**Hand-over after the customer visit: single-seat electric tail-sitter**

The customer flies people on short hops from small yards with no runway. He wants a personal aircraft that takes off and lands standing on its tail, then tips over and cruises on its own wing. One pilot, no passenger.

What he needs:
- Pilot of 100 kg; empty mass 217 kg.
- 0.13 hours of hover on a charge, drawing no more than 125 kW.
- Full thrust at least 1.4 times the loaded weight.
- If one battery drops out, it must still hold height and heading.
- 3 g in manoeuvres. The pilot's restraint must hold at 9 g.
- It parks standing, in a bay 2.75 m wide, 2.3 m deep and 3.0 m high. Two people wheel it in by hand.
- Parked empty on wet concrete, it must stay put in a 10 m/s wind.
- The pilot gets out with one hand and no more than 100 N. Rescuers must be able to open it from outside.
- It lives outdoors: rain, -10 to 45 °C.
- His charger is fixed: DC, 355 V nominal, 450 V at most, 40 A. A full charge may take two hours.
- A yard crane lifts it empty, from above.

We would build six a year. It is a premium product: weight and safety come before price, but six a year won't repay heavy tooling on every piece.

The maker is a light-vehicle builder with machining, sheet metal, welding, tube work, plastics forming, printing, wiring and electronics assembly. Its suppliers cover castings, forgings, extrusions, mouldings, rubber, gears, springs and plating. It doesn't lay up laminates, and buys them only as finished catalogue goods.

# The design

## What the yard asks of the aircraft

The bay rules out a slender wing. The batteries will be the heaviest item, and the shop's metal structure will probably exceed the mass target, so I size thrust for 350 kg loaded, or 3,434 N.

Load cases:
- Full thrust at one rotor station.
- 3 g on the wing and on the pilot's support (3,000 N).
- 9 g on the belts, taken as 2,200 N at each anchor.
- Wind on the parked craft.

## A wing that fits the bay

| Choice | Taken | Rejected, and why |
|---|---|---|
| Wing | Disc 2.45 m across, 4.73 m², standing on edge | The same area at aspect ratio 6 spans √(4.73 × 6) = 5.3 m |
| Rotors | Four coaxial pairs | Four single 0.76 m rotors side by side on each face need 3.05 m |
| Control | Rotor speeds only | Tilting pods add bearings and actuators at each pylon |
| Structure | Welded aluminium frame, bonded skins | Carbon would be lighter, but the shop lays none |
| Pylons | Hollow castings | Welded sheet needs many curved seams and a jig for each hand |

The disc's thick centre band is the cabin, 760 mm between the frame tubes. The pilot stands for take-off and lies face down in cruise, looking through a canopy over the crown. Each side lobe holds two batteries.

## Eight rotors and four batteries

The upper rotors give 750 N each at full speed and the lower ones 590 N, or 5,360 N in all. Hover needs √(3,434 / 5,360) = 0.80 of full speed, about 5,520 rpm.

- **Torque.** 125 kW over eight motors is 15.6 kW each. At an assumed efficiency of 0.9 that is 24 N m, against 26 rated. Full speed needs about 38 N m, against 42 peak. At the 140 kW found below, hover would take 27 N m, over the rating, and full speed about 42 N m, with nothing in hand. The propeller sits directly on the motor bell, with no reducer.
- **Current.** 125,000 / 355 / 8 = 44 A per controller, rated 60 A.
- **Bearings.** Two 6205s hold the shaft both ways, because the upper propeller pulls and the lower one pushes.
- **Energy.** Eight modules of 178 V and 14.5 Ah hold 20.6 kWh. Hover uses 125 × 0.13 = 16.3 kWh.

Each pack feeds one rear motor on its own side, and the motor of the other level in the front pod across. These two turn against each other. A lost pack therefore leaves three rotors of each hand and 4,020 N in sum. With pitch and roll balanced, the worst case gives 590 and 1,150 N in front and 400 and 1,340 N behind, or 3,480 N.

## From pod to cabin wall

A front pod's 1,340 N acts 480 mm ahead of its root and 277 mm outboard. The root sees 643 N m of twist and 371 N m of bending.

Four M10 screws clamp each root and two 8 mm dowels locate it. If the dowels alone took the twist and the thrust, the worse one would carry 3.9 kN in front and 4.3 kN behind. A 6 mm root plate passes the bending to two bulkheads 260 mm apart, as 1.43 kN on each.

At the tip, resin fills a 1.3 mm gap on each side of the pod's tongue while a jig holds the rotor axis. This saves machining a deep socket true.

## Carrying the pilot

He lies on a bent sheet support on four posts, which stand on two cross tubes. Load spread evenly along the support puts 70% on the lower tube, or 1,045 N per post at 3 g. With a 3 mm wall the tube sees 1,045 × 215 / 2,765 = 81 MPa, against about 96 at yield beside a weld. A 1.5 mm wall would reach 135 MPa.

## What each family is made of

| Pieces | Material | Process | What it asks of the shape |
|---|---|---|---|
| Hoops | 6061-T4 tube | Rolled, drilled | Arcs and straights only |
| Beams, rails, pod spines | 6061-T6 tube | Sawn, drilled | Square ends, few sizes |
| Walls, bulkheads, legs | 6061-T6 plate | Laser | Flat pieces |
| Ribs, spars, trays, support | 5052-H32 | Laser, bent | Open bends |
| Lobe skins, 0.6 and 0.8 mm | 5052-H32 | Pressed | Smooth double curve; costs punches and dies |
| Pylons | A356 | Sand-cast, milled | Draft, 4 mm walls, one core |
| Canopy, 3 mm | PC | Draped hot | Curved one way |
| Motor carriers and bells | 6061-T6 | Turned, milled | Two chuckings |
| Motor shafts, stub axles | 42CrMo4 | Turned | Round, stepped |
| Pockets, stop guard | ASA | Printed | No supports |

The canopy can't be bent cold: its tightest inside radius is 102.5 mm, and 1.5 / 104 is 1.4% strain. It floats on 8 mm spacers in 10 mm holes as it warms.

Stators and magnet rings, controllers, propellers, battery modules, disconnect units, flight computers, harness, wheels and castors are bought.

## Standing still in the wind

Two 260 mm tyres carry most of the weight. Four castors on two long bars steady the craft, and all four have brakes that lock both wheel and swivel. Skids would be lighter, but two people couldn't wheel the craft in. The castors alone would hold only 370 N against a wind of 341 N, so the parked craft also needs rubber chocks before and behind both main wheels. One set is to come with it, but isn't in the model yet. The chocks are taken away before lift-off and stay in the yard, so every other yard where it parks needs a set too.

## Getting out

The back is a hatch with three quarter-turn latches tied by two rods. One grip inside or any handle outside frees them all. Plain cams would take about 70 N when greased but 127 N when dry, so each cam ends in a 15.5 mm roller on a 4 mm pin. Even a dry pin leaves only 4 / 15.5 = 0.26 of the friction, which makes at most 0.26 × 127 + 0.74 × 70 = 85 N. The controllers must first park the four rear propellers clear of the hatch. Without power they can't, so the rear pods must move outward until no blade reaches in front of the hatch. This changes the lost-battery balance, bends their pylon roots more than the front ones, and leaves the hatch in need of a stop of its own, since it now swings against the right-hand pod.

## Cables

Supply pairs run inside the pylons to controllers between the motors, which keeps the phase leads short. Two separate 28 V lanes each reach every computer and pod. The key and both stop buttons break both contactor loops.

## Building and servicing it

1. Weld the frame and lobe skeletons; bond and rivet the skins.
2. Bolt on the pylons, bond on the belly, then bolt on the legs and gear.
3. Through the hatch opening, fit the tray, closed packs, consoles and pilot's support.
4. Fit hatch and canopy, then pods, and the propellers last.

With the consoles and the pilot's support out, packs slide out into the cabin. The tail panel comes off to reach the leg screws. A pod's shell slides off upward over the motor once the upper propeller is off.

## Check against the brief

| Target | Verdict |
|---|---|
| 100 kg pilot | To be tested; 81 MPa in the support's cross tube at 3 g |
| 217 kg empty | Missed: estimated 250 kg with cables, the price of aluminium; open until the customer answers |
| 0.13 h at 125 kW | Energy suffices, but power is missed on paper: at 350 kg ideal rotors take about 88 kW, and real ones 88 / (0.7 × 0.9) = 140 kW at usual efficiencies. Larger propellers or less mass are needed; to be tested |
| Thrust 1.4 × weight | 5,360 / 3,434 = 1.56 before guards and added mass, but 1.41 in the thinner air at 45 °C. Guards and mass take that below 1.4, so this too needs the stronger motors and propellers of the next row; to be tested with both |
| One battery lost | Missed at full load: balanced, 3,480 / 3,434 = 1.01 × weight, with no margin to hold heading. Stronger motors and propellers are needed, sized with yaw included, and controllers and packs to match, since with 140 kW in hover, or 49 A each, full speed would take 49 / 0.80³ = 96 A, over the controllers' 90 A peak; they add mass |
| 3 g | Not shown for the wing: skins, spars and rivets have to be worked out at about 3,000 N a lobe; the pilot's support beside its welds, and joints, to be tested |
| 9 g restraint | Missed: the shoulder belts alone put 261 MPa into the upper cross tube, and the support folds above its posts |
| Parking bay | Met: 2.45 wide, 2.04 deep with castors swung out, 2.67 high |
| 10 m/s, wet | Wind 341 N; braked castors alone about 615 × 0.6 = 370 N, which is thin. Chocks at the main wheels would raise it to 250 × 9.81 × 0.6 = 1,470 N; to be tested |
| Exit under 100 N | Missed without power, when blades can bar the hatch. Otherwise about 85 N with the cams' rollers dry; to be tested, also with the propellers not parked |
| Opened from outside | Missed without power, as above. Any of three handles frees the latches; to be tested |
| Wheeled by two people | To be tested |
| Rain, -10 to 45 °C | Missed when hot: uncooled cells must start below 25 °C, so the packs need cooling plates and a ground chiller, which add mass. Cells mustn't be charged below 0 °C, so the plates must warm them too; hover at -10 °C and rain to be tested |
| Two-hour charge | 20.6 / (0.355 × 40) = 1.5 h plus taper; to be tested |
| Crane lift | 125 kg per eye of 230 kg with upright slings; welded bosses to be tested |
| Cost at six a year | Not costed; dies for four skins and patterns for four pylons must be priced before release |

Other weak spots:
- The restraint needs a direct path to the hoops before anyone flies.
- Pilots over 1.78 m don't fit; the customer must say how tall his are.
- The foot plate is 785 mm above the ground. A folding step with treads at 260 and 520 mm is planned for the yard, but not modelled; where it isn't at hand, the pilot has to climb down, so the craft needs one of its own.
- The rear propellers are unguarded and pass about 35 mm from the body. All eight need guards that leave the way out free, at some cost in thrust.
- The gear has no springs beyond its tyres; the landing speed that it bears has to be worked out.
- Latches on rollers turn more easily, so they must be tested for shaking open in flight.

The model that follows doesn't have the changes that these misses and weak spots still need. It can't be released until the restraint, exit, guards, battery cooling, hover power and lost-battery thrust are put right. Would you accept 250 kg empty or more, instead of 217 kg?

design.py (build123d, millimetres) builds the pieces and their assembly, and ends with product, the parts list, where each made piece names the folder of its shop programs. Its other words: bodies: what moves as one, the first standing still; joins: how the copies of a body hold; joints: a tree, each at 0 in the pose drawn; stops: copies that meet at the end of a range; loops: pins that close a linkage; cables: drawn only; order: each copy with the way it comes from, and how far; show: about six seconds of the product at work; carries: the load of its use; yearly: how many are made in a year; spec: the ratings, loads, sizes and flows of such a product; drives: what moves each axis; tools: tool points with their payload; balances: it walks, flies, swims or balances; tolerances: datums, sizes and fits that matter, by piece. Part 1 of 5:

FILE: design.py
"""Single-seat eVTOL tail-sitter: a lens-shaped disc that stands on its rim, with eight propellers on four coaxial pods.

x points out of the belly, y along the span to the pilot's left, z up. Pieces of the disc have their origin at its centre.
"""

import functools
import itertools
import math

from build123d import *


# Centre section: an aerofoil of straights and arcs, from the tail up the belly, over the crown and down the back.
DISC_Z = 1455
SECTION = [(34, -1122, 0), (316, -33, 3950), (261, 789, 650), (171, 1042, 370), (-26, 1212, 100),  # corners: x, z, radius
           (-150, 1004, 410), (-214, 564, 2050), (-111, -648, 3000), (-32, -1122, 0)]
SKIN, BOND = 0.8, 0.15
SHEET_BREAK, PLATE_BREAK = 0.2, 0.5  # cut edges that a hand meets are broken
BAND_HALF = 404
SILL_Z, HEAD_Z, THRESHOLD_Z = 621, 830, -800  # front and rear edge of the canopy
GASKET, GASKET_SQUEEZED, GASKET_W, GASKET_HOLE = 3.5, 2.5, 34, 8.5
CANOPY, CANOPY_HALF, CANOPY_HOLE = 3, 411, 10  # the pane floats round its spacers as it warms
STRIP_W, STRIP_T, STRIP_ROW = 76, 1.5, 32
STRIP_SCREWS = [115 * k for k in range(-3, 4)]
CANOPY_SCREWS = (130, 250, 370, 490, 590, 700, 810, 920)  # along the section from the sill
TAIL_SCREWS = (30, 185, 300)  # up the back from the tail
SCREW_HOLE, NUT_HOLE, NUT_RELIEF = 4.5, 6, 8  # for M4 screws, their rivet nuts, and the nuts' heads

# Airframe
HOOP_W, HOOP_D, TUBE_WALL, HOOP_Y = 30, 20, 1.5, 395
CABIN_HALF, WEB_Y = HOOP_Y - HOOP_W / 2, HOOP_Y + HOOP_W / 2
WEB = 1.5
ROOT_Y = WEB_Y + WEB
BEAM_W, BEAM_LAP, TAIL_BEAM_Z = 60, 15, -1108
BULKHEAD, BULKHEAD_Z, BULKHEAD_BAR, BULKHEAD_ARMS, WELD_GAP = 3, (-105, -365), 45, (84, 45), 0.15
BOSS_D, BOSS_HOLE, BOSS_HEAD_D, BOSS_HEAD, BOSS_L, EYE_THREAD = 18, 18.25, 20, 7, 22, 10
FOOT_Z, FOOT_X, FOOT_FLANGE, FOOT_T = -670, (-78, 116), 48, 2.5  # a pilot of up to 1780 stands here, with his feet turned out
EARTH_AT = (120, -420)

# Lobes
DISC_R = 1226
LOBE_BELLY, LOBE_BACK = (85, 225, 325, 285, 475), (105, 115, 200, 180, 400)  # fullness from tail to crown
LOBE_SKIN = {True: 0.6, False: SKIN}  # belly, back: lift pulls on the one and presses on the other
LOBE_OUTER, LOBE_BLEND, LOBE_SUNK = 0.47, 250, 0.06  # the lobe thins to this share over this span; the rim is cut this far up
RIM, RIM_R, RIM_W = 3, 1227, 24
RIM_FOOT_Z = 1030  # the former is welded to the wall from here up
RIB, RIB_Y = 1, (640, 900)
RIB_HOLES = {640: [(17, 860, 110), (20, 675, 170), (25, 455, 190), (28, 130, 200), (26, -185, 160), (22, -400, 130), (17, -590, 100)],
             900: [(14, 520, 90), (16, 370, 110), (18, 210, 110), (18, 50, 110), (16, -110, 100), (14, -260, 90)]}
TAB, TAB_BEND, TAB_GLUE = 18, 1.5, 0.1  # ribs and spars meet the skins with bent tabs
TAB_FLAT = TAB - TAB_BEND - RIB
RIB_TAB_L, RIB_TAB_PITCH, RIB_TAB_Z, RIB_TABS = 90, 117, 9, {640: 7, 900: 5}  # tabs on each side of the middle one
SPAR_TABS, SPAR_HOLE, SPAR_NOTCH = [(436, 482), (501, 547), (566, 612)], (35, 525, 150), 4
ROOT_FLANGE, ROOT_FLANGE_Z, ROOT_GLUE = 42, (-800, 1080), 0.05  # each skin's flange reaches this far in from the wall's edge
RIVET_IN, RIVET_HOLE, RIVET_Z = 31, 4.1, (-770, -620, -520, -420, -70, 15, 125, 235, 340, 440, 545, 680, 790, 905, 1020)
LEG_NOTCH = [(400, -1200), (432, -1200), (432, -810), (400, -810)]  # y, z
BELLY_NOTCH = [(400, -352), (470, -352), (592, -336), (592, -168), (436, -160), (432, -134), (400, -134)]
BACK_NOTCH = [(400, -356), (432, -356), (436, -332), (502, -332), (502, -174), (436, -174), (432, -144), (400, -144)]

# Tail fins: along the belly from the tail, and out from it
FIN = [(3, 60), (112, 228), (135, 230), (155, 223), (345, 106), (455, 14)]
FIN_T, FIN_Y, FIN_SCREWS = 3, 380, (30, 85, 150, 210, 310, 420)

# Rotor frame: the thrust axes lean back from the gear's upright
ROTOR_CENTRE, ROTOR_LEAN = (15, 0, 1224), 2.5
POD_X, FRONT_POD_Y, REAR_POD_Y, FRONT_SPLAY = 581, 688, 410, 17

# Pylons, in the rotor frame: rows of inner edge, outer edge and height of the middle
PYLON_H, PYLON_W, PYLON_R, PYLON_WALL = 135, 54, 10, 4
PYLON_PARTING, PYLON_DRAFT = -62, 1.2
ROOT_Z, TIP_Z, TIP_S, SOCKET_S, SOCKET_W = -14, -110, -74, -215, 42.6
FRONT_PYLON = [((170, 372), (26, 372), ROOT_Z), ((174, 412), (28, 440), ROOT_Z), ((192, 442), (62, 520), ROOT_Z),
               ((225, 474), (140, 574), -24), ((266, 520), (222, 605), -60), ((318, 570), (297, 628), -98)]
REAR_PYLON = [((-118, 372), (-12, 372), ROOT_Z), ((-121, 408), (-14, 432), ROOT_Z), ((-143, 428), (-70, 484), ROOT_Z),
              ((-182, 427), (-165, 496), -24), ((-237, 410), (-246, 472), -60), ((-300, 391), (-308, 446), -98)]
FRONT_FLANGE, REAR_FLANGE, FLANGE_H, FLANGE_T = (12, 182), (-128, -5), 194, 16  # the front flange's broad back bar feeds its lower bar as it freezes
FRONT_BOLTS, REAR_BOLTS, ROOT_BOLT_Z, ROOT_BOLT = (45, 158), (-108, -26), 82, 10
ROOT_PLATE, ROOT_WINDOW_H, ROOT_WASHER, ROOT_DOWEL, ROOT_DOWEL_IN = 6, 96, (20, 10.5, 2), (8, 20), 18
TIP_BOLTS = [(s, TIP_Z + z) for s in (-120, -182) for z in (-25, 25)]
TIP_SEAT_D, TIP_GRIP, M8_HOLE, M6_HOLE = 18, 50, 8.5, 6.6
TIP_SHIM, TIP_SLEEVE_HOLE = (110, 92), 14.25

# Pods: x runs away from the pylon
SHELL_D, SHELL_TOP, SEAM = 143, 213, 0.6
MOTOR_Z, END_PLATE, END_PLATE_D = 198, 8, 141
SPINE_X, SPINE_Y, SPINE_WALL = 60, 40, 2.5
TONGUE_H, TONGUE_S, TONGUE_HOLE, TONGUE_HOLE_S = 100, -200, 33, -50
SHELL_SCREWS = (30, 150, 270)
SHELL_VENT_W, SHELL_VENT_L, SHELL_DRAIN = 8, (70, 90), 50  # the vents face the disc, and so does the gap in the upper rim, this many degrees to each side
SHELL_INLETS = [(180 + 12 * k, z) for k in (-3, -2, -1, 1, 2, 3) for z in (-5, 85)]  # angle, z
SHELL_OUTLETS = [(180 + k * angle, -132) for k in (-1, 1) for angle in (28, 40, 52)]
ESC_L, ESC_Z, ESC_SCREW, ESC_BASE = 220, 42, 97, 4
ESC_CASE_L, ESC_CASE, ESC_H, ESC_FINS, ESC_FIN, ESC_DUCT = 170, 20, 42, 16, 0.8, 1
DECK_T, DECK_D, DECK_PLAY = 4, 140.6, 0.3
FAN, FAN_L, FAN_BORE, FAN_Y, FAN_SCREW, FAN_LEAD, MOTOR_LEADS = 40, 28, 38, 42, 16, (25.5, 32), (42, 30)
LIGHT_Z, LIGHT_H, LIGHT_OUT, LIGHT_LEAD = 170, 55, 20, (172, 8)  # its lead's hole: angle, diameter

# Motors: z runs from the foot to the propeller
MOTOR_D, BELL_Z, BELL_TOP, BELL_FLOOR, BELL_GROOVES = 140, 17, 86, 81, (46, 68)
HUB_D, HUB_TOP = 64, 102
MOUNT_CIRCLE, MOUNT_PILOT, MOUNT_SPIGOT = 104, 60, 3
FOOT_D, FOOT_H, VENT_R, VENT_D, FOOT_VENT_D = 118, 12, 46, 18, 20
BELL_VENTS, BELL_VENT_R, BELL_VENT_D = 9, 49, 24
STATOR_BORE, STATOR_D, STACK, END_TURNS, SLOTS = 64, 121, (26, 70), 7, 24
MAGNET_BORE, MAGNET_D, MAGNET_Z, POLES, BACK_IRON = 122.4, 135, (24, 72), 28, 3.5
SHAFT_D, SHAFT_BORE, SHAFT_HEAD_D, SHAFT_HEAD, SHAFT_THREAD = 25, 14, 32, 5, 20
BEARING_D, BEARING_W, BEARING_RING, BEARING_SHOULDER, BEARING_Z = 52, 15, 33.6, 46, (14, 64)  # 6205, sealed on both sides
SHIM, BEARING_BOND = 2, 0.03
PROP_PILOT, PROP_CIRCLE, PROP_HUB, CLAMP_T = 20, 50, 16, 4  # propeller flange: pilot 20, six M6 on 50
UPPER_PROP, LOWER_PROP = (368, 533), (381, 584)  # radius, pitch
BLADE = [(0.06, 46, 13), (0.14, 50, 11), (0.25, 72, 9), (0.38, 84, 8.5), (0.55, 82, 7), (0.75, 68, 5.5), (0.9, 48, 3.8), (1, 20, 2)]  # share of radius, chord, thickness
BLADE_STEEPEST, BLADE_CONE = 30, 8

# Landing gear
GEAR_X, AXLE_Z, WHEEL_Y = 8, 130, 575
LEG_T, LEG_W, LEG_BOTTOM, LEG_TOP, LEG_KNEE, LEG_TOP_X = 12, 144, 200, 635, 440, (-82, 112)
LEG_WINDOW, LEG_WINDOW_R = [(-18, 468), (34, 468), (72, 615), (-47, 615)], 12  # it widens as the bending falls toward the upper screws
LEG_BOLT_Z = (-1008, -864)  # from the disc's centre
BRACKET_Z, BRACKET_EAR, BRACKET_BOLTS, BRACKET_BOLT_Z = (106, 240), 110, (-50, 0, 50), 220
BAR, BAR_WALL, BAR_L, BAR_Z, BAR_BOLTS, CASTOR_X = 40, 2, 1904, 165, (-95, 95), 920
BAR_Y = ROOT_Y - LEG_T - BAR / 2
AXLE_TUBE_D, SPIGOT_D, SPIGOT_HOLE, SPIGOT_L, AXLE_PIN_Y = 30, 25, 25.4, 92, 338
STUB_COLLAR_D, STUB_COLLAR, STUB_NECK_D, STUB_THREAD, STUB_THREAD_L = 38, 12, 28, 16, 26
STUB_BORE, STUB_BORE_L, DRILL_POINT = 14, 160, 118
AXLE_DOWEL, AXLE_DOWEL_HOLE, AXLE_DOWEL_X = (5, 20), 4.98, 18  # a dowel in each bracket keeps the axle and its camera from turning
KEYWAY_W, KEYWAY_L, KEYWAY_DEEP = 5.2, 11, 4  # for the dowel, in the stub axle's collar
SPACER_D, M12_HOLE = 30, 12.5
SLEEVE_D, CASTOR_SLEEVE_D, SLEEVE_PLAY = 14, 18, 0.5  # sleeves keep bolts from crushing the tubes
TREAD_BLOCKS = 24

# Battery packs, two in each lobe
PACK_X, PACK_Z, PACK_W, PACK_H, PACK_D = 35, (103, 455), 260, 300, 162
PACK_T, PACK_BEND, PACK_FLANGE, PACK_FLANGE_T, PACK_PLAY, PACK_REST = 1, 1.5, 24, 2, 3, 0.5  # a pack slides in on the lower edge of its opening
PACK_SCREWS = [(x, y) for x in (-144, 144) for y in (-100, 100)] + [(0, -164), (0, 164)]
LID_SCREWS = [(x, y) for x in (-100, 100) for y in (-162, 162)] + [(-142, 0), (142, 0)]
LID_WINDOW, LID_NUT_RELIEF, HANDLE_Y, HANDLE = (90, 104), 10, 120, (110, 35, 8)  # handle: centres, height, bar
BURST_HOLE, BURST_DISC, BURST_Z = 50, (66, 0.6), 100
MODULE = (250, 144, 155)
PAD_T, WELL = 12, (150, 120, 24)
POST_X, POST_Y = 30, 25  # the modules' terminals
LEAD_SOCKET, MONITOR_SOCKET = (33, 42), (-10, 8)  # under the disconnect unit
BOX_W, BOX_H, BOX_D, BOX_EAR = 110, 120, 56, 4
BOX_SCREWS = [(x, y) for x in (-64, 64) for y in (-45, 45)]
CLINCH_HOLE = {6: 8.75, 4: 5.4}

# Cockpit
TRAY_X, TRAY_T, TRAY_HALF, TRAY_Z, TRAY_BEND = 250, 2, 300, (25, 555), 2
SHELF_Z, SHELF_X, SHELF_HALF = 570, 172, 172
TRAY_BEAM_Z, TRAY_BEAM_WALL, TRAY_SCREWS = (70, 490), 3, (-280, -225, 0, 225, 280)  # these two beams carry the pilot
CONSOLE_T, CONSOLE_X, CONSOLE_Y, CONSOLE_Z, CONSOLE_TOP, CONSOLE_CORNER = 3, 112, (194, 372), 430, 510, 20  # one under each hand
POST_T, POST_FOOT, POST_TIP, POST_L, POST_SPAN, POST_THREAD, POST_SLOT = 12, 56, 16, 100, 165, 15, (24, 68)
SUPPORT_T, SUPPORT_HALF, SUPPORT_Z, SUPPORT_FLANGE = 2, 180, (-350, 745), 42
CUSHION, CUSHION_Z = (300, 240, 30), (-230, 260, 560)  # under knees and shins, hips, and chest
SUPPORT_RAIL, SUPPORT_RAIL_Z, SUPPORT_WINDOW, SUPPORT_WINDOW_Z = 20, (-230, 400), 125, (-130, 20, 265, 535)
BELT_W, BELT_T, BELT_BEND, PILOT_DEPTH = 48, 2, 40, 275
HIP_Z, SHOULDER_AT, CROTCH_AT, BUCKLE_X, BUCKLE = 270, (105, 712), (0, 110), -130, (76, 22)
ANCHOR_T, ANCHOR_KNEE, ANCHOR_LEG, ANCHOR_TILT, ANCHOR_BAR, ANCHOR_EDGE, ANCHOR_WASHER = 3, 16, 34, 30, 8, 20, (24, 8.4, 2)
ANCHOR_RAIL, ANCHOR_RAIL_WALL = 40, 2  # the shoulder straps are bolted through one such rail, the crotch strap through the other
PANEL_Z = 265  # middle of the power board; places on the tray count from it, x to the pilot's right
BOARD_W, BOARD_H, BOARD_T, BOARD_STAND, BOARD_SPACER = 180, 110, 1.6, 8, 20
BOARD_SCREWS = [(k * (BOARD_W / 2 - 6), j * (BOARD_H / 2 - 6)) for k in (-1, 0, 1) for j in (-1, 1)]
TOP_PLUGS = {"cockpit stop": -59, "hatch": -47, "computer 1": -32, "computer 2": -14, "display": 18, "computer 3": 42}
BOTTOM_PLUGS = {"front left": -66, "rear left": -44, "sensors": -22, "outside stop": 22, "rear right": 44, "front right": 66}
SIDE_PLUGS = {"control": 37, "upper pack": 19, "lower pack": 0, "converter": -18, "backup": -34}
PEG_D, PEG_IN, PEG_PAIR = 3, 4.6, 4.7  # Micro-Fit 3.0 headers have one peg, and those of eight poles two
COMPUTER, COMPUTER_AT = (80, 64, 52), [(x, 140) for x in (-105, 0, 105)]
CONVERTER, CONVERTER_AT = (70, 100, 36), [(x, -85) for x in (-195, 195)]
BACKUP, BACKUP_AT = (72, 80, 46), (112, -110)
EAR, EAR_T = 7, 3  # a unit's screws stand this far beyond its case
TRAY_WINDOWS = [(-220, 75, 120), (220, 75, 120), (0, -120, 100), (-105, -120, 80)]
DISPLAY_AT, ANTENNA_AT = (200, 0), [(205, y) for y in (140, 85, -120)]
STICK_AT, THROTTLE_AT, STOP_AT, KEY_AT = (160, -270), (160, 242), (208, 335), (140, 335)
STOP_GUARD, COMPUTER_SOCKETS = (60, 3, 32), (-7, 7)  # guard: outside, wall, height
DISPLAY_SCREW, STICK_SCREW, STICK_HOLE, LEAD_HOLE = 50, 34, 50, 12

# Cable ways: bushes are given by hole and bore
PAIR_BUSH, PHASE_BUSH, LEAD_BUSH, FAN_BUSH = (TONGUE_HOLE, 30.4), (VENT_D, 15), (LEAD_HOLE, 9.6), (6, 3.6)
LANE_Y, DROP_X, SIGNAL_X, CROSSING_X, CROSSING_Z = 352, (-44, 153), 206, 210, (-185, -225)
CHARGE_DROP, STOP_DROP, SENSOR_DROP = (PACK_X, -LANE_Y), (118, -338), (168, 22)
HANGER_T, HANGER_W, HANGER_Y = 3, 42, 120

# Hatch
HATCH_HALF, HATCH_GAP, SEAL, SEAL_SQUEEZED, SEAL_W, SEAL_WALL = 390, 2, 5, 3.4, 10, 1
HATCH_RIB, HATCH_RIB_Y, LATCH_RAIL = 20, 360, 40
HATCH_HEAD_RAIL, HATCH_FOOT_RAIL = 21, 38  # ends of the ribs from the hatch's edges
HINGE_Z, HINGE_Y, HINGE_OUT, HINGE_LEAF, HINGE_SCREW, HINGE_FIXED_Y, HATCH_OPEN = (-440, 220), -394, 12, 4, 38, -402, 82
LATCH_Z, LATCH_Y, LATCH_D, LATCH_REACH, CAM_T = (-413, 560), 322, 22, 84, 6
CRANK_T, CRANK_ARMS, CRANK_THREAD = 4, ((40, 45), (60, 135)), 5  # radius and angle of the arms for the long rod and the cross rod
LINK_BALL, LINK_RISE, LINK_REACH, LINK_THREAD, ROD_D, ROD_GRIP, ROD_GRIP_AT = 8, 9, 16, 10, 8, (24, 100), 280
BUMPER_Y, BUMPER = 18, (25, 21, 10)  # it meets the rear right pod

# Fittings on the belly: y, z
PORT_AT, PORT_D, PORT_DEEP, INLET_D = (-310, -590), 112, 20, 48
OVAL_AT, OVAL, OVAL_DEEP, BUTTON_HOLE, KEY_HOLE = (-328, -215), (100, 60), 44, 16.2, 22.3
LIP, LIP_OUT, POCKET_FLOOR, POCKET_FLANGE, POCKET_PLAY = 7, 4, 3, 6, 0.8
SENSOR_S, SENSOR_PLATE, SENSOR_Y, SENSOR_SCREW = 42, (76, 230, 5), (-62, 52), 42
WEDGE = (30, 100, 8)  # under the lidar

# Main wheels
PNEUMATIC_WHEEL_D = 260  # diameter, inflated
PNEUMATIC_WHEEL_W = 85  # tyre width, inflated
PNEUMATIC_WHEEL_BEAD = 100  # rim diameter under the tyre's beads
PNEUMATIC_WHEEL_RW = 55  # rim width between its flanges
PNEUMATIC_WHEEL_MID = 37.5  # the tyre's middle above z = 0
PNEUMATIC_WHEEL_THICK = 7  # tyre thickness at the tread
PNEUMATIC_WHEEL_HUB = 75  # hub length over the bearings' inner rings
PNEUMATIC_WHEEL_BORE = 20  # bearings' bore, for the axle
PNEUMATIC_WHEEL_SEAT = 47  # bearings' outside diameter
PNEUMATIC_WHEEL_WIDE = 14  # width of one bearing
PNEUMATIC_WHEEL_PCD = 78  # circle of the four rim bolts

# Castors
STEM_CASTOR_D = 100  # wheel diameter
STEM_CASTOR_W = 32  # tread width
STEM_CASTOR_H = 128  # height from the floor to the head's top
STEM_CASTOR_OFF = 36  # axle's distance from the swivel axis
STEM_CASTOR_HEAD = 50  # swivel head diameter
STEM_CASTOR_CUP = 5  # height of the head's fixed cup
STEM_CASTOR_T = 2.5  # sheet thickness of the fork
STEM_CASTOR_KING = 12  # diameter of the king pin
STEM_CASTOR_STEM = 12  # stem diameter, 0 for a bolt hole
STEM_CASTOR_STEML = 75  # stem length above the head, 0 for a bolt hole
STEM_CASTOR_PITCH = 1.75  # thread pitch, 0 for a plain stem or a bolt hole
STEM_CASTOR_HOLE = 0  # bolt hole through the head, 0 for a stem
STEM_CASTOR_HUB = 36  # room between the fork's legs, the hub's length
STEM_CASTOR_AXLE = 8  # axle diameter
PEDAL_PIVOT, PEDAL_KNEE, PEDAL_TIP = (15, -18), (60, -23), (98, -32)  # the brake pedal: behind the swivel axis, and from the head's top
PEDAL_T, PEDAL_RIVET, PEDAL_EYE, PEDAL_PLAY, PEDAL_THROW = 2.5, 5, 9, 0.2, 8
SHOE_D, SHOE_GAP = 8, 1  # released, the shoe stands this far over the tread

# Lifting eyes
EYE_BOLT_D = 10  # thread, major diameter
EYE_BOLT_PITCH = 1.5  # thread pitch
EYE_BOLT_L = 17  # thread length below the collar
EYE_BOLT_COLLAR = 25  # collar diameter
EYE_BOLT_E = 8  # collar height
EYE_BOLT_OUTER = 45  # ring, outer diameter
EYE_BOLT_INNER = 25  # ring, inner diameter
EYE_BOLT_H = 45  # from the seat to the ring's top

# Stop buttons
EMERGENCY_STOP_D = 16  # threaded body in the hole
EMERGENCY_STOP_COLLAR = 20  # collar diameter
EMERGENCY_STOP_COLLAR_H = 5  # collar height
EMERGENCY_STOP_HEAD = 30  # mushroom head diameter
EMERGENCY_STOP_HEAD_H = 14  # head height
EMERGENCY_STOP_RISE = 27  # head's top above the panel, without a key
EMERGENCY_STOP_TRAVEL = 4  # travel to the latch
EMERGENCY_STOP_KEY_D = 0  # lock barrel in the head, 0 for twist release
EMERGENCY_STOP_PANEL = 2  # panel thickness that it is drawn for
EMERGENCY_STOP_MAX_PANEL = 3.5  # thickest panel
EMERGENCY_STOP_NUT = 20  # fixing ring diameter
EMERGENCY_STOP_NUT_H = 4  # fixing ring height
EMERGENCY_STOP_DEEP = 28  # depth behind the panel's front, without solder tabs
EMERGENCY_STOP_BLOCK_W = 8.8  # width of one contact block
EMERGENCY_STOP_BLOCK_L = 17.8  # length of the contact blocks
EMERGENCY_STOP_BLOCKS = 2  # contact blocks side by side
EMERGENCY_STOP_SCREW = 0  # head of a terminal screw, turned from behind (0: solder tabs)
EMERGENCY_STOP_TERM_W = 2.8  # solder tab's width (0: screw terminals)
EMERGENCY_STOP_TERM_T = 0.5  # solder tab's thickness
EMERGENCY_STOP_TERM_L = 6  # solder tab's length

# Key switch
KEY_SELECTOR_SWITCH_BEZEL = 30  # bezel diameter
KEY_SELECTOR_SWITCH_RIM = 9  # bezel height above the panel
KEY_SELECTOR_SWITCH_FACE = 19  # diameter of the turning part in the bezel
KEY_SELECTOR_SWITCH_TALL = 42  # highest point above the panel
KEY_SELECTOR_SWITCH_DRAWN = 45  # pointer as drawn, left of upright
KEY_SELECTOR_SWITCH_PANEL = 3  # panel thickness that the nut is drawn for
KEY_SELECTOR_SWITCH_BLOCKS = 3  # contact blocks, side by side
KEY_SELECTOR_SWITCH_DEPTH = 45  # depth behind the panel's front, without wires

# Blind rivet nuts
RIVET_NUT_D = 4  # thread
RIVET_NUT_BODY = 5.9  # body diameter
RIVET_NUT_HEAD = 6.9  # head diameter
RIVET_NUT_HT = 0.5  # head thickness
RIVET_NUT_L = 10.5  # whole length before setting
RIVET_NUT_TL = 4.5  # threaded length, at the far end
RIVET_NUT_NECK = 4.7  # bore of the thin-walled neck

# Blind rivets, as set
BLIND_RIVET_D, BLIND_RIVET_HEAD, BLIND_RIVET_CROWN, BLIND_RIVET_BULB = 4, 8.4, 1.7, 5.8

# Spacers and washers for M4: outside, bore, height
CANOPY_SPACER, PENNY_WASHER = (8, 4.3, 5), (16, 4.3, 1.2)

# Earth lug
RING_TERMINAL_BARE_HOLE = 6.4  # hole in the palm
RING_TERMINAL_BARE_B = 10  # palm width
RING_TERMINAL_BARE_T = 1.7  # palm thickness
RING_TERMINAL_BARE_L = 23  # length overall
RING_TERMINAL_BARE_TUBE = 5.5  # tube diameter
RING_TERMINAL_BARE_INNER = 3.8  # tube bore
RING_TERMINAL_BARE_BARREL = 8  # tube length for the crimp


# ---------------------------------------------------------------- the centre section

ON = (Align.CENTER, Align.CENTER, Align.MIN)
UNDER = (Align.CENTER, Align.CENTER, Align.MAX)
SIDES = (1, -1)  # left, right


def way(angle):
    return Vector(math.cos(angle), math.sin(angle))


def section_courses():
    """The straights and arcs of the section: station, length, first point, heading and radius (0 on a straight) of each."""
    corners = [Vector(x, z) for x, z, _ in SECTION]
    headings = [math.atan2((b - a).Y, (b - a).X) for a, b in zip(corners, corners[1:])]
    turns = [(b - a) % math.tau for a, b in zip(headings, headings[1:])] + [0]
    courses, station, point = [], 0, corners[0]
    for corner, heading, turn, (_, _, radius) in zip(corners[1:], headings, turns, SECTION[1:]):
        reach = radius * math.tan(turn / 2)
        straight = (corner - point).length - reach
        courses.append((station, straight, point, heading, 0))
        if radius:
            courses.append((station + straight, radius * turn, corner - way(heading) * reach, heading, radius))
        station, point = station + straight + radius * turn, corner + way(heading + turn) * reach
    return courses, station


COURSES, GIRTH = section_courses()


def section_point(station, out=0):
    """The point (x, z) at a station, set out from the hoops' outer face, and the heading there."""
    start, _, point, heading, radius = [c for c in COURSES if c[0] <= max(station, 0)][-1]
    if radius:
        centre = point + way(heading + math.pi / 2) * radius
        heading += (station - start) / radius
        point = centre + way(heading - math.pi / 2) * radius
    else:
        point = point + way(heading) * (station - start)
    return point + way(heading - math.pi / 2) * out, heading


CROWN = next(start + radius * (math.pi - heading % math.tau) for start, length, _, heading, radius in COURSES
             if radius and heading % math.tau + length / radius > math.pi)


def station(z, belly=True, out=0):
    """The station at height z on the belly or the back."""
    low, high = (0 if belly else GIRTH), CROWN
    for _ in range(40):
        middle = (low + high) / 2
        low, high = (middle, high) if section_point(middle, out)[0].Y < z else (low, middle)
    return low


def on_section(at, y=0, out=0):
    """A place on the section: x runs along it, z points out of the craft."""
    point, heading = section_point(at, out)
    return Location(Plane((point.X, y, point.Y), (math.cos(heading), 0, math.sin(heading)), (math.sin(heading), 0, -math.cos(heading))))


def courses_between(first, last):
    """First station, last station and radius of each straight and arc between two stations."""
    spans = [(max(start, first), min(start + length, last), radius) for start, length, _, _, radius in COURSES]
    return [span for span in spans if span[1] - span[0] > 1e-6]


def section_edges(first, last, out):
    at = lambda s: section_point(s, out)[0]
    return [Edge.make_three_point_arc(at(a), at((a + b) / 2), at(b)) if radius else Edge.make_line(at(a), at(b))
            for a, b, radius in courses_between(first, last)]


def section_strip(first, last, inner, outer):
    """The strip of the section between two stations and two depths."""
    ends = [Edge.make_line(section_point(s, inner)[0], section_point(s, outer)[0]) for s in (first, last)]
    return Face(Wire(section_edges(first, last, inner) + section_edges(first, last, outer) + ends))


def section_sheet(first, last, inner, thickness, half):
    with BuildPart() as sheet:
        with BuildSketch(Plane.XZ):
            add(section_strip(first, last, inner, inner + thickness))
        extrude(amount=half, both=True)
    return sheet.part


def section_panel(first, last, inner, half):
    """A skin of the centre section, with its four edges broken on both faces."""
    ends = [on_section(s, 0, inner).position for s in (first, last)]
    with BuildPart() as panel:
        add(section_sheet(first, last, inner, SKIN, half))
        rim = panel.edges().filter_by(lambda edge: abs(edge.center().Y) > half / 2 or any((edge.center() - end).length < 2 * SKIN for end in ends))
        chamfer(rim.filter_by(lambda edge: edge.length > 2 * SKIN), SHEET_BREAK)
    return panel.part


def outer_edges(plate):
    """The outline of a flat piece, on both of its faces."""
    return [edge for face in plate.faces().filter_by(Axis.Z) for edge in face.outer_wire().edges()]


def section_tube(first, last, outer, depth, width):
    with BuildPart() as tube:
        add(section_sheet(first, last, outer - depth, depth, width / 2))
        add(section_sheet(first, last, outer - depth + TUBE_WALL, depth - 2 * TUBE_WALL, width / 2 - TUBE_WALL), mode=Mode.SUBTRACT)
    return tube.part


SILL, HEAD, THRESHOLD = station(SILL_Z), station(HEAD_Z, False), station(THRESHOLD_Z, False)
HATCH = (HEAD + HATCH_GAP, THRESHOLD - HATCH_GAP)
HATCH_RIBS = (HATCH[0] + HATCH_HEAD_RAIL, HATCH[1] - HATCH_FOOT_RAIL)
HINGES, LATCH_RAILS = [[station(z, False) for z in heights] for heights in (HINGE_Z, LATCH_Z)]
LATCH_LIST = [(LATCH_RAILS[0], 1), (LATCH_RAILS[1], 1), (LATCH_RAILS[1], -1)]  # station, side
STRIP_ROWS = (SILL + STRIP_ROW, HEAD - STRIP_ROW)
PORT, OVAL_S = station(PORT_AT[1]), station(OVAL_AT[1])
LEG_BOLTS = [(section_point(station(z, belly, -HOOP_D / 2), -HOOP_D / 2)[0].X, z) for z in LEG_BOLT_Z for belly in (True, False)]

# Holes in the skins: station, y, diameter
CANOPY_HOLES = [(SILL + s, side * HOOP_Y, CANOPY_HOLE) for s in CANOPY_SCREWS for side in SIDES] + [(s, y, CANOPY_HOLE) for s in STRIP_ROWS for y in STRIP_SCREWS]
SENSOR_SCREWS = [SENSOR_Y[0] + k * SENSOR_SCREW for k in SIDES]  # of the camera
BELLY_SLOPE = 90 - math.degrees(section_point(SENSOR_S)[1])
BELLY_HOLES = ([(s, side * HOOP_Y, NUT_RELIEF) for s in FIN_SCREWS for side in SIDES] + [(PORT, PORT_AT[0], PORT_D + POCKET_PLAY)]
               + [(SENSOR_S, y, 6) for y in SENSOR_SCREWS] + [(SENSOR_S, y, LEAD_HOLE) for y in SENSOR_Y])
TAIL_HOLES = [(GIRTH - s, side * HOOP_Y, SCREW_HOLE) for s in TAIL_SCREWS for side in SIDES]
HINGE_SCREWS = [s + k * HINGE_SCREW for s in HINGES for k in SIDES]
HATCH_HOLES = [(s, -HATCH_RIB_Y, NUT_RELIEF) for s in HINGE_SCREWS] + [(s, side * LATCH_Y, LATCH_D + 0.5) for s, side in LATCH_LIST]
EYE_NOTCH = BOSS_HEAD_D + 2
GASKET_HOLES = [(SILL + s, 0, GASKET_HOLE) for s in CANOPY_SCREWS] + [(CROWN, 0, BOSS_HEAD_D)]


def skin_holes(holes):
    with BuildPart() as punches:
        for s, y, d in holes:
            with Locations(on_section(s, y)):
                Cylinder(d / 2, 16)
    return punches.part


def hoop_nuts(side):
    """Station and y of each rivet nut in the outer wall of a hoop."""
    holes = [(s, 0) for s in FIN_SCREWS] + [(SILL + s, 0) for s in CANOPY_SCREWS] + [(GIRTH - s, 0) for s in TAIL_SCREWS]
    return holes + [(s, HINGE_FIXED_Y + HOOP_Y) for s in HINGE_SCREWS if side < 0]


def hoop(side):
    """Both ends stay open at the tail, where they drain."""
    with BuildPart() as part:
        add(section_tube(0, GIRTH, 0, HOOP_D, HOOP_W))
        with Locations(*[on_section(s, y) for s, y in hoop_nuts(side)]):
            Cylinder(NUT_HOLE / 2, HOOP_D / 2, mode=Mode.SUBTRACT)
        with Locations(on_section(CROWN)):
            Cylinder(BOSS_HOLE / 2, 3 * HOOP_D, mode=Mode.SUBTRACT)
        with BuildSketch(Plane.XZ):
            with Locations(*LEG_BOLTS):
                Circle(M8_HOLE / 2)
        extrude(amount=HOOP_W, both=True, mode=Mode.SUBTRACT)
        with BuildSketch(Plane.XZ):
            with Locations(*LEG_BOLTS):
                Circle((SLEEVE_D + SLEEVE_PLAY) / 2)
        extrude(amount=side * HOOP_W, mode=Mode.SUBTRACT)
    return part.part


def make_hoop_left():
    return hoop(1)


def make_hoop_right():
    return hoop(-1)


def root_dowels(front):
    """Each stands beside a bolt, diagonally across the flange."""
    return [(x + k * ROOT_DOWEL_IN, ROOT_Z - k * ROOT_BOLT_Z) for x, k in zip(FRONT_BOLTS if front else REAR_BOLTS, SIDES)]


ROOT_SKETCH = Location((ROTOR_CENTRE[0], ROTOR_CENTRE[2] - DISC_Z), ROTOR_LEAN)


def root_openings(dowel_hole):
    """Cable windows, bolt holes and dowel holes at the pylons' roots."""
    with BuildSketch() as openings:
        for a, b in (FRONT_BOLTS, REAR_BOLTS):
            with Locations(((a + b) / 2, ROOT_Z)):
                RectangleRounded(b - a, ROOT_WINDOW_H, 20)
                with GridLocations(b - a, 2 * ROOT_BOLT_Z, 2, 2):
                    Circle(ROOT_BOLT / 2 + 0.5)
        with Locations(*root_dowels(True), *root_dowels(False)):
            Circle(dowel_hole / 2)
    return ROOT_SKETCH * openings.sketch


def inside_x(z, belly, depth=HOOP_D):
    return section_point(station(z, belly, -depth), -depth)[0].X


RIVETS = {belly: [(inside_x(z, belly, RIVET_IN), z) for z in RIVET_Z] for belly in (True, False)}


def section_face(out):
    edges = section_edges(0, GIRTH, out)
    return Face(Wire(edges + [Edge.make_line(edges[-1] @ 1, edges[0] @ 0)]))


def make_wall_web():
    """Packs and pylons cover all its openings, so that it shuts the cabin off from the lobe."""
    outline, openings = section_face(0), root_openings(M8_HOLE)
    with BuildPart() as web:
        with BuildSketch():
            add(outline)
            with Locations(*[(PACK_X, z) for z in PACK_Z]):
                with Locations((0, (PACK_PLAY - PACK_REST) / 2)):
                    RectangleRounded(PACK_W + 2 * PACK_PLAY, PACK_H + PACK_PLAY + PACK_REST, 2, mode=Mode.SUBTRACT)
                for places, d in ((PACK_SCREWS, CLINCH_HOLE[6]), (LID_SCREWS, LID_NUT_RELIEF)):
                    with Locations(*places):
                        Circle(d / 2, mode=Mode.SUBTRACT)
            add(openings, mode=Mode.SUBTRACT)
            for places, d in (([EARTH_AT], CLINCH_HOLE[6]), (LEG_BOLTS, M8_HOLE), (RIVETS[True] + RIVETS[False], RIVET_HOLE)):
                with Locations(*places):
                    Circle(d / 2, mode=Mode.SUBTRACT)
        extrude(amount=WEB)
        chamfer(outer_edges(web), SHEET_BREAK)
    return web.part


def make_root_plate():
    """It reaches from bulkhead to bulkhead and across the hoop, and hands the pylons' moments on to them."""
    outline, openings = section_face(-HOOP_D - WELD_GAP), root_openings(ROOT_DOWEL[0])
    with BuildPart() as plate:
        with BuildSketch():
            add(outline)
            with Locations((0, (sum(BULKHEAD_Z) + BULKHEAD) / 2)):
                Rectangle(DISC_R, BULKHEAD_Z[0] - BULKHEAD_Z[1] - BULKHEAD - 2 * WELD_GAP, mode=Mode.INTERSECT)
            add(openings, mode=Mode.SUBTRACT)
        extrude(amount=ROOT_PLATE)
    return plate.part


def cross_tube(width, half, holes=(), through=(), wall=TUBE_WALL):
    """A tube along y, with its outer face on z = 0. holes: x, y, diameter in that face; through: in both faces."""
    with BuildPart() as tube:
        Box(width, 2 * half, HOOP_D, align=UNDER)
        with Locations((0, 0, -wall)):
            Box(width - 2 * wall, 2 * half, HOOP_D - 2 * wall, align=UNDER, mode=Mode.SUBTRACT)
        for group, depth in ((holes, HOOP_D / 2), (through, HOOP_D)):
            for x, y, d in group:
                with Locations((x, y, 0)):
                    Cylinder(d / 2, depth, align=UNDER, mode=Mode.SUBTRACT)
    return tube.part


SILL_NUTS = [(STRIP_ROW + BEAM_LAP - BEAM_W / 2, y, NUT_HOLE) for y in STRIP_SCREWS]
TRAY_NUTS = [(0, y, NUT_HOLE) for y in TRAY_SCREWS]
RAIL_HALF = HATCH_RIB_Y - HATCH_RIB / 2


def make_cross_beam():
    return cross_tube(BEAM_W, CABIN_HALF)


def make_sill_beam():
    return cross_tube(BEAM_W, CABIN_HALF, SILL_NUTS)


def make_tray_beam():
    return cross_tube(BEAM_W, CABIN_HALF, TRAY_NUTS, wall=TRAY_BEAM_WALL)


PAIR_DROPS = [(x, side * LANE_Y) for side in SIDES for x in DROP_X]
LEAD_DROPS = [(SIGNAL_X, -u) for name, u in BOTTOM_PLUGS.items() if name != "outside stop"] + [CHARGE_DROP, STOP_DROP]


def bulkhead(z, arm, holes):
    """A ring frame that is open toward the hatch. holes: places and diameter of each kind."""
    front, back = inside_x(z, True) - 2 * WELD_GAP, inside_x(z, False) + 2 * WELD_GAP
    with BuildPart() as frame:
        with BuildSketch():
            with Locations((front, 0)):
                Rectangle(front - back, 2 * WEB_Y, align=(Align.MAX, Align.CENTER))
            with Locations((front - BULKHEAD_BAR, 0)):
                RectangleRounded(2 * (front - back), 2 * (WEB_Y - arm), 40, align=(Align.MAX, Align.CENTER), mode=Mode.SUBTRACT)
            for places, d in holes:
                with Locations(*places):
                    Circle(d / 2, mode=Mode.SUBTRACT)
        extrude(amount=BULKHEAD)
    return frame.part


def make_upper_bulkhead():
    return bulkhead(BULKHEAD_Z[0], BULKHEAD_ARMS[0], [(PAIR_DROPS, PAIR_BUSH[0]), (LEAD_DROPS, LEAD_HOLE)])


def make_lower_bulkhead():
    return bulkhead(BULKHEAD_Z[1], BULKHEAD_ARMS[1], [([SENSOR_DROP], LEAD_HOLE)])


def make_cable_hanger():
    """Hangs under the upper bulkhead, and carries the cables that cross the cabin."""
    with BuildPart() as hanger:
        with BuildSketch() as outline:
            with Locations((0, BULKHEAD_Z[0])):
                Rectangle(HANGER_W, BULKHEAD_Z[0] - CROSSING_Z[1] + HANGER_W / 2, align=(Align.CENTER, Align.MAX))
            fillet(outline.vertices().group_by(Axis.Y)[0], 15)
            with Locations(*[(0, z) for z in CROSSING_Z]):
                Circle(PAIR_BUSH[0] / 2, mode=Mode.SUBTRACT)
        extrude(amount=HANGER_T)
    return hanger.part


def make_eye_boss():
    with BuildPart() as boss:
        Cylinder(BOSS_HEAD_D / 2, BOSS_HEAD, align=ON)
        Cylinder(BOSS_D / 2, BOSS_L, align=UNDER)
        chamfer(boss.edges().sort_by(Axis.Z)[0], 0.5)
        Cylinder(EYE_THREAD / 2, 3 * BOSS_L, mode=Mode.SUBTRACT)  # M10 for a DIN 580 eye
    return boss.part


def bent_strip(corners, thickness, radius):
    """The section of a bent sheet along the corners of its middle line."""
    with BuildSketch() as strip:
        with BuildLine():
            FilletPolyline(*corners, radius=radius + thickness / 2)
        trace(line_width=thickness)
    return strip.sketch


def channel(width, flange, thickness):
    """A channel's section: the back's outer face on y = 0, the flanges toward -y."""
    x, y = (width - thickness) / 2, -thickness / 2
    return bent_strip([(-x, -flange), (-x, y), (x, y), (x, -flange)], thickness, thickness)


def make_foot_plate():
    with BuildPart() as plate:
        with BuildSketch(Plane.XZ):
            add(channel(FOOT_X[1] - FOOT_X[0], FOOT_FLANGE, FOOT_T))
        extrude(amount=WEB_Y, both=True)
    return plate.part


def make_belly_panel():
    holes = skin_holes(BELLY_HOLES)
    with BuildPart() as panel:
        add(section_panel(0, SILL - 1, BOND, BAND_HALF))
        add(holes, mode=Mode.SUBTRACT)
        with BuildSketch(on_section(OVAL_S, OVAL_AT[0])):
            SlotOverall(OVAL[0] + POCKET_PLAY, OVAL[1] + POCKET_PLAY)
        extrude(amount=5, both=True, mode=Mode.SUBTRACT)
    return panel.part


def make_tail_panel():
    """It comes off, to reach the screws of the legs."""
    holes = skin_holes(TAIL_HOLES)
    with BuildPart() as panel:
        add(section_panel(THRESHOLD + HATCH_GAP, GIRTH, RIVET_NUT_HT, BAND_HALF))
        add(holes, mode=Mode.SUBTRACT)
    return panel.part


def eye_slots():
    with BuildSketch() as slots:
        with Locations(*[(0, side * (HOOP_Y + EYE_NOTCH / 2)) for side in SIDES]):
            SlotCenterToCenter(EYE_NOTCH, EYE_NOTCH, rotation=90)
    return slots.sketch


def eye_notches():
    slots = eye_slots()
    with BuildPart() as notches:
        with BuildSketch(on_section(CROWN)):
            add(slots)
        extrude(amount=10, both=True)
    return notches.part


def make_canopy():
    """Drape-formed at 155 C and cooled on its form: this is its free shape, and the screws don't bend it."""
    cuts = [skin_holes(CANOPY_HOLES), eye_notches()]
    with BuildPart() as canopy:
        add(section_sheet(SILL, HEAD, GASKET_SQUEEZED, CANOPY, CANOPY_HALF))
        add(cuts, mode=Mode.SUBTRACT)
    return canopy.part


def make_canopy_gasket():
    holes = skin_holes(GASKET_HOLES)
    with BuildPart() as gasket:
        add(section_sheet(SILL, HEAD, 0, GASKET, GASKET_W / 2))
        add(holes, mode=Mode.SUBTRACT)
    return gasket.part


def make_sill_gasket():
    with BuildPart() as gasket:
        with BuildSketch():
            Rectangle(BEAM_W - BEAM_LAP, 2 * HOOP_Y - GASKET_W, align=(Align.MIN, Align.CENTER))
            with Locations(*[(STRIP_ROW, y) for y in STRIP_SCREWS]):
                Circle(GASKET_HOLE / 2, mode=Mode.SUBTRACT)
        extrude(amount=GASKET)
    return gasket.part


def make_canopy_strip():
    with BuildPart() as strip:
        with BuildSketch():
            with Locations((STRIP_W / 2, 0)):
                RectangleRounded(STRIP_W, 2 * CANOPY_HALF, 3)
            with Locations(*[(STRIP_ROW, y) for y in STRIP_SCREWS]):
                Circle(SCREW_HOLE / 2, mode=Mode.SUBTRACT)
        extrude(amount=STRIP_T)
        chamfer(outer_edges(strip), SHEET_BREAK)
    return strip.part


def fin_outline(base):
    """The fin's blade, from a height base above the belly."""
    with BuildSketch() as blade:
        with BuildLine():
            FilletPolyline((FIN[0][0], base), *FIN[:4], radius=20)
            ThreePointArc(*FIN[3:])
            Polyline(FIN[5], (FIN[5][0], base), (FIN[0][0], base))
        make_face()
    return blade.sketch


def fin(side):
    blade, foot = fin_outline(2 * FIN_T), FIN_Y + FIN_T / 2
    root = bent_strip([(BAND_HALF, FIN_T / 2), (foot, FIN_T / 2), (foot, 3 * FIN_T)], FIN_T, FIN_T)
    with BuildPart() as part:
        with BuildSketch(Plane.YZ.offset(FIN[0][0])):
            add(root)
        extrude(amount=FIN[5][0] - FIN[0][0], dir=(1, 0, 0))
        with BuildSketch(Plane.XZ.offset(-foot)):
            add(blade)
        extrude(amount=FIN_T / 2, both=True)
        with Locations(*[(s, HOOP_Y, 0) for s in FIN_SCREWS]):
            Cylinder(SCREW_HOLE / 2, 4 * FIN_T, mode=Mode.SUBTRACT)
        if side > 0:
            mirror(about=Plane.XZ, mode=Mode.REPLACE)
    return part.part


def make_fin_left():
    return fin(1)


def make_fin_right():
    return fin(-1)


def pocket(length, width, depth, hole):
    """A cup that is bonded in behind the belly panel, with a lip that stands through it."""
    def outline(grow):
        return RectangleRounded(length + 2 * grow, width + 2 * grow, width / 2 + grow - 0.01) if length > width else Circle(width / 2 + grow)
    radius, wall = SECTION[1][2], 3
    slope = POCKET_FLANGE + LIP - wall
    with BuildPart() as cup:
        for z, grow in ((-slope - 2, wall - LIP), (-2, POCKET_FLANGE)):
            with BuildSketch(Plane.XY.offset(z)):
                outline(grow)
        loft(ruled=True)
        for z, grow, height in ((-2, POCKET_FLANGE, 2), (-depth - POCKET_FLOOR, wall - LIP, depth)):
            with BuildSketch(Plane.XY.offset(z)):
                outline(grow)
            extrude(amount=height)
        with Locations(Location((0, 0, -radius), (90, 0, 0))):
            Cylinder(radius, 2 * length, rotation=(0, 0, -90), mode=Mode.INTERSECT)  # the flange follows the belly
        with BuildSketch(Plane.XY.offset(-2)):
            outline(0)
        extrude(amount=LIP_OUT + 2)
        with BuildSketch(Plane.XY.offset(-depth)):
            outline(-LIP)
        extrude(amount=depth + LIP_OUT, mode=Mode.SUBTRACT)
        Cylinder(hole / 2, 4 * depth, mode=Mode.SUBTRACT)
    return cup.part


def make_charge_pocket():
    return pocket(PORT_D, PORT_D, PORT_DEEP, INLET_D + POCKET_PLAY)


def make_stop_pocket():
    return pocket(*OVAL, OVAL_DEEP, BUTTON_HOLE + 0.2)


def make_sensor_plate():
    with BuildPart() as plate:
        with BuildSketch():
            RectangleRounded(*SENSOR_PLATE[:2], 10)
            with Locations(*[(0, -y) for y in SENSOR_Y]):
                Circle(LEAD_HOLE / 2, mode=Mode.SUBTRACT)
            with Locations(*[(0, -y) for y in SENSOR_SCREWS]):
                Circle(2, mode=Mode.SUBTRACT)  # M4
        extrude(amount=SENSOR_PLATE[2])
    return plate.part


def make_sensor_bush():
    """Lines a lead's way through the belly panel and the sensor plate."""
    r, bore, length = LEAD_HOLE / 2 - 0.1, LEAD_BUSH[1] / 2, SKIN + SENSOR_PLATE[2]
    return turned([(bore, length), (bore, -0.8), (bore + 0.7, -1.5), (r + 2, -1.5), (r + 2, 0), (r, 0), (r, length)])


WEDGE_TOP = Location((0, 0, WEDGE[2]), (0, BELLY_SLOPE, 0))

def make_lidar_wedge():
    """Turns the lidar to look straight down, in front of the axle."""
    with BuildPart() as wedge:
        Box(*WEDGE[:2], 2 * WEDGE[2], align=ON)
        split(bisect_by=Plane(WEDGE_TOP), keep=Keep.BOTTOM)
        with Locations(*[WEDGE_TOP * Location((0, k * SENSOR_SCREW, 0)) for k in SIDES]):
            Cylinder(2, 4 * WEDGE[2], mode=Mode.SUBTRACT)  # M4
        Cylinder(LEAD_HOLE / 2, 4 * WEDGE[2], mode=Mode.SUBTRACT)
    return wedge.part


# ---------------------------------------------------------------- the lobes

def lobe_depth(y, z, rows):
    """How far the inside of a lobe's skin stands off the disc's middle plane."""
    t, n = (1 + z / DISC_R) / 2, len(rows) - 1
    fullness = sum(math.comb(n, i) * t ** i * (1 - t) ** (n - i) * row for i, row in enumerate(rows))
    blend = LOBE_OUTER + (1 - LOBE_OUTER) * math.exp((ROOT_Y - y) / LOBE_BLEND)
    return RIM / 2 + fullness * blend * (math.sqrt(max(1 - (y * y + z * z) / DISC_R ** 2, 0)) - LOBE_SUNK)


@functools.cache
def lobe_plug(rows):
    """The body under one skin, lofted from crown to tail. It runs on past the root and the rim."""
    sections = []
    for k in range(25):
        polar = math.radians(16 + 148 * k / 24)
        z, reach = DISC_R * math.cos(polar), math.radians(76) * math.sin(polar) ** 0.4
        spans = [DISC_R * math.sin(polar) * math.cos(reach * i / 14) for i in range(15)]
        points = [Vector(lobe_depth(y, z, rows), y, z) for y in spans]
        floor = Wire.make_polygon([points[-1], (-30, spans[-1], z), (-30, spans[0], z), points[0]], close=False)
        sections.append(Wire([Edge.make_spline(points, parameters=list(range(15))), *floor.edges()]))
    return Solid.make_loft(sections)


@functools.cache
def lobe_sheet(belly):
    plug = lobe_plug(LOBE_BELLY if belly else LOBE_BACK)
    return Solid.thicken(max(plug.faces(), key=lambda face: face.area * face.normal_at().X), LOBE_SKIN[belly])


def root_flange(belly):
    """The outline of a skin's flange on the wall, in x and z."""
    rows, (low, high), skin = LOBE_BELLY if belly else LOBE_BACK, ROOT_FLANGE_Z, LOBE_SKIN[belly]
    heights = [(low + high) / 2 - (high - low) / 2 * math.cos(math.pi * k / 40) for k in range(41)]
    outer = [(lobe_depth(ROOT_Y + skin / 2, z, rows) + 0.6 * skin, z) for z in heights]
    inner = [(abs(inside_x(z, belly, ROOT_FLANGE)), z) for z in heights]
    with BuildSketch() as flange:
        with BuildLine():
            Spline(*outer)
            Spline(*inner)
            for k in (0, -1):
                Line(outer[k], inner[k])
        make_face()
        with Locations(*[(abs(x), z) for x, z in RIVETS[belly]]):
            Circle(RIVET_HOLE / 2, mode=Mode.SUBTRACT)
    return flange.sketch


def lobe_skin(belly, side):
    # The flange is bonded and riveted to the wall; its bend is drawn sharp
    flange = root_flange(belly)
    with BuildPart() as skin:
        add(lobe_sheet(belly))
        with BuildSketch(Plane.XZ.offset(-ROOT_Y - ROOT_GLUE - LOBE_SKIN[belly])):
            add(flange)
        extrude(amount=LOBE_SKIN[belly] + 0.1)
        split(bisect_by=Plane.YZ.offset(RIM / 2 + 0.05))
        split(bisect_by=Plane.XZ.offset(-ROOT_Y - ROOT_GLUE), keep=Keep.BOTTOM)
        with BuildSketch(Plane.YZ):
            for notch in (LEG_NOTCH, BELLY_NOTCH if belly else BACK_NOTCH):
                Polygon(*notch, align=None)
        extrude(amount=400, mode=Mode.SUBTRACT)
        if (side < 0) == belly:  # a back skin is turned about z when it is fitted
            mirror(about=Plane.XZ, mode=Mode.REPLACE)
    return skin.part


def make_belly_skin_left():
    return lobe_skin(True, 1)


def make_belly_skin_right():
    return lobe_skin(True, -1)


def make_back_skin_left():
    return lobe_skin(False, 1)


def make_back_skin_right():
    return lobe_skin(False, -1)


def make_rim_former():
    with BuildPart() as former:
        with BuildSketch():
            Circle(RIM_R)
            with BuildSketch(mode=Mode.SUBTRACT):
                Circle(RIM_R - RIM_W)
                split(bisect_by=Plane.XZ.offset(-RIM_FOOT_Z))
            for x, align in ((ROOT_Y, Align.MIN), (ROOT_Y + LEG_T + 1, Align.MAX)):  # its lower end stops at the leg
                with Locations((x, 0)):
                    Rectangle(2 * RIM_R, 2 * RIM_R, align=(Align.MAX, align), mode=Mode.SUBTRACT)
        extrude(amount=RIM / 2, both=True)
        chamfer(outer_edges(former), SHEET_BREAK)
    return former.part


FACES = ((1, LOBE_BELLY), (-1, LOBE_BACK))


def skin_tabs(face, spans, depth):
    """The tabs along one edge of a plate: both ends of the line where the bend starts, the way out, and the angle.
    depth(u, w) is the skin's place at u along the edge, and w off the plate."""
    tabs = []
    for a, b in spans:
        clear = TAB_GLUE + max((depth(a, 0) + depth(b, 0)) / 2 - depth((a + b) / 2, 0), 0)
        first, last = (Vector(face * (depth(u, 0) - clear), u) for u in (a, b))
        out = (last - first).normalized().cross(Vector(0, 0, face))
        angle = math.ceil(math.degrees(math.atan2(TAB, min(depth(u, TAB) - depth(u, 0) for u in (a, b)) * abs(out.X))))
        back = out * (TAB_BEND + RIB) * math.tan(math.radians(angle) / 2)
        tabs.append((first - back, last - back, out, angle))
    return tabs


def bent_tab(first, last, out, angle):
    reach = (TAB_BEND + RIB / 2) * math.tan(math.radians(angle) / 2)
    corner = Vector(reach, RIB / 2)
    section = bent_strip([(-3, RIB / 2), corner, corner + way(math.radians(angle)) * (reach + TAB_FLAT)], RIB, TAB_BEND)
    with BuildPart() as tab:
        with BuildSketch(Plane((first + last) / 2, out, out.cross(Vector(0, 0, 1)))):
            add(section)
        extrude(amount=(last - first).length / 2, both=True)
    return tab.part


def tabbed(plate, tabs, upward):
    """A flat plate with all its tabs bent up, or all bent down."""
    bent = [bent_tab(*tab) for tab in tabs]
    with BuildPart() as part:
        with BuildSketch():
            add(plate)
        extrude(amount=RIB)
        add(bent)
        if not upward:
            mirror(about=Plane.XY.offset(RIB / 2), mode=Mode.REPLACE)
    return part.part


def rib_plate(y):
    """The flat part of a rib, and its tabs, which point to the cabin."""
    edge, tabs, outline = y + RIB, [], []
    half, slot = math.sqrt(DISC_R ** 2 * (1 - LOBE_SUNK ** 2) - edge ** 2) - 4, math.sqrt((RIM_R - RIM_W) ** 2 - edge ** 2)
    spans = [tuple(RIB_TAB_Z + k * RIB_TAB_PITCH + j * RIB_TAB_L / 2 for j in (-1, 1)) for k in range(-RIB_TABS[y], RIB_TABS[y] + 1)]
    for face, rows in FACES:
        row = skin_tabs(face, spans, lambda z, w: lobe_depth(edge - w, z, rows))
        tips = [[(face * (lobe_depth(edge, z, rows) - inset), z) for z, inset in ((k * (half - 90), 3), (k * (half - 35), 2), (k * half, 0.5))] for k in (-1, 1)]
        outline += (tips[0][::-1] + [(p.X, p.Y) for tab in row for p in tab[:2]] + tips[1])[::face]
        tabs += row
    with BuildSketch() as plate:
        Polygon(*outline, align=None)
        with GridLocations(0, 2 * half, 1, 2):
            Rectangle(RIM + 0.2, 2 * (half - slot), mode=Mode.SUBTRACT)  # for the rim former
        for x, z, d in RIB_HOLES[y]:
            with Locations((x, z)):
                Circle(d / 2, mode=Mode.SUBTRACT)
    return plate.sketch, tabs


def make_inner_rib_left():
    return tabbed(*rib_plate(RIB_Y[0]), True)


def make_inner_rib_right():
    return tabbed(*rib_plate(RIB_Y[0]), False)


def make_outer_rib_left():
    return tabbed(*rib_plate(RIB_Y[1]), True)


def make_outer_rib_right():
    return tabbed(*rib_plate(RIB_Y[1]), False)


SPAR_Z = [z - PACK_H / 2 - PACK_REST - RIB for z in PACK_Z]  # upper faces


def spar_plate(level):
    """A spar ties the inner rib to the wall, and is the shelf on which a pack slides in. Its tabs point down."""
    z, tabs, outline = SPAR_Z[level], [], []
    for face, rows in FACES:
        row = skin_tabs(face, SPAR_TABS, lambda y, w: lobe_depth(y, z - w, rows))
        root = inside_x(z, face > 0, ROOT_FLANGE + SPAR_NOTCH)
        outline += ([(root, ROOT_Y), (root, ROOT_Y + SPAR_NOTCH)] + [(p.X, p.Y) for tab in row for p in tab[:2]]
                    + [(face * (lobe_depth(RIB_Y[0], z, rows) - 2 * SPAR_NOTCH), RIB_Y[0])])[::face]
        tabs += row
    with BuildSketch() as plate:
        Polygon(*outline, align=None)
        with Locations(SPAR_HOLE[:2]):
            Circle(SPAR_HOLE[2] / 2, mode=Mode.SUBTRACT)
    return plate.sketch, tabs


def make_lower_spar_left():
    return tabbed(*spar_plate(0), False)


def make_lower_spar_right():
    return tabbed(*spar_plate(0), True)


def make_upper_spar_left():
    return tabbed(*spar_plate(1), False)


def make_upper_spar_right():
    return tabbed(*spar_plate(1), True)


def blind_rivet(belly):
    # Body and mandrel are drawn as one
    r, head, back = BLIND_RIVET_D / 2, BLIND_RIVET_HEAD / 2, -WEB - ROOT_GLUE - LOBE_SKIN[belly]
    return turned([(0, BLIND_RIVET_CROWN), (r, BLIND_RIVET_CROWN), (head, 0.6), (head, 0), (r, 0), (r, back), (BLIND_RIVET_BULB / 2, back),
                   (BLIND_RIVET_BULB / 2, back - r), (r, back - 2.5 * r), (0, back - 2.5 * r)])


# ---------------------------------------------------------------- pylons

def pod_in_rotor_frame(front, side=1):
    if front:
        return Location((POD_X, side * FRONT_POD_Y, 0), (0, 0, side * FRONT_SPLAY))
    return Location((-POD_X, side * REAR_POD_Y, 0), (0, 0, 180))


def spot(place, *point):
    return (place * Location(point)).position


def pylon_section(inner, outer, low, high, insets, radius):
    """An upright outline between two points in plan. insets(z) draws its inner and its outer side in."""
    across = (outer - inner).normalized()
    levels = (low, PYLON_PARTING, high)
    points = [(insets(z)[0], z) for z in levels] + [((outer - inner).length - insets(z)[1], z) for z in levels[::-1]]
    outline = Wire.make_polygon(points)
    outline = Face(outline).fillet_2d(radius, [v for v in outline.vertices() if abs(v.Y - PYLON_PARTING) > 1]).outer_wire()
    return Plane(inner, across, across.cross(Vector(0, 0, 1))) * outline
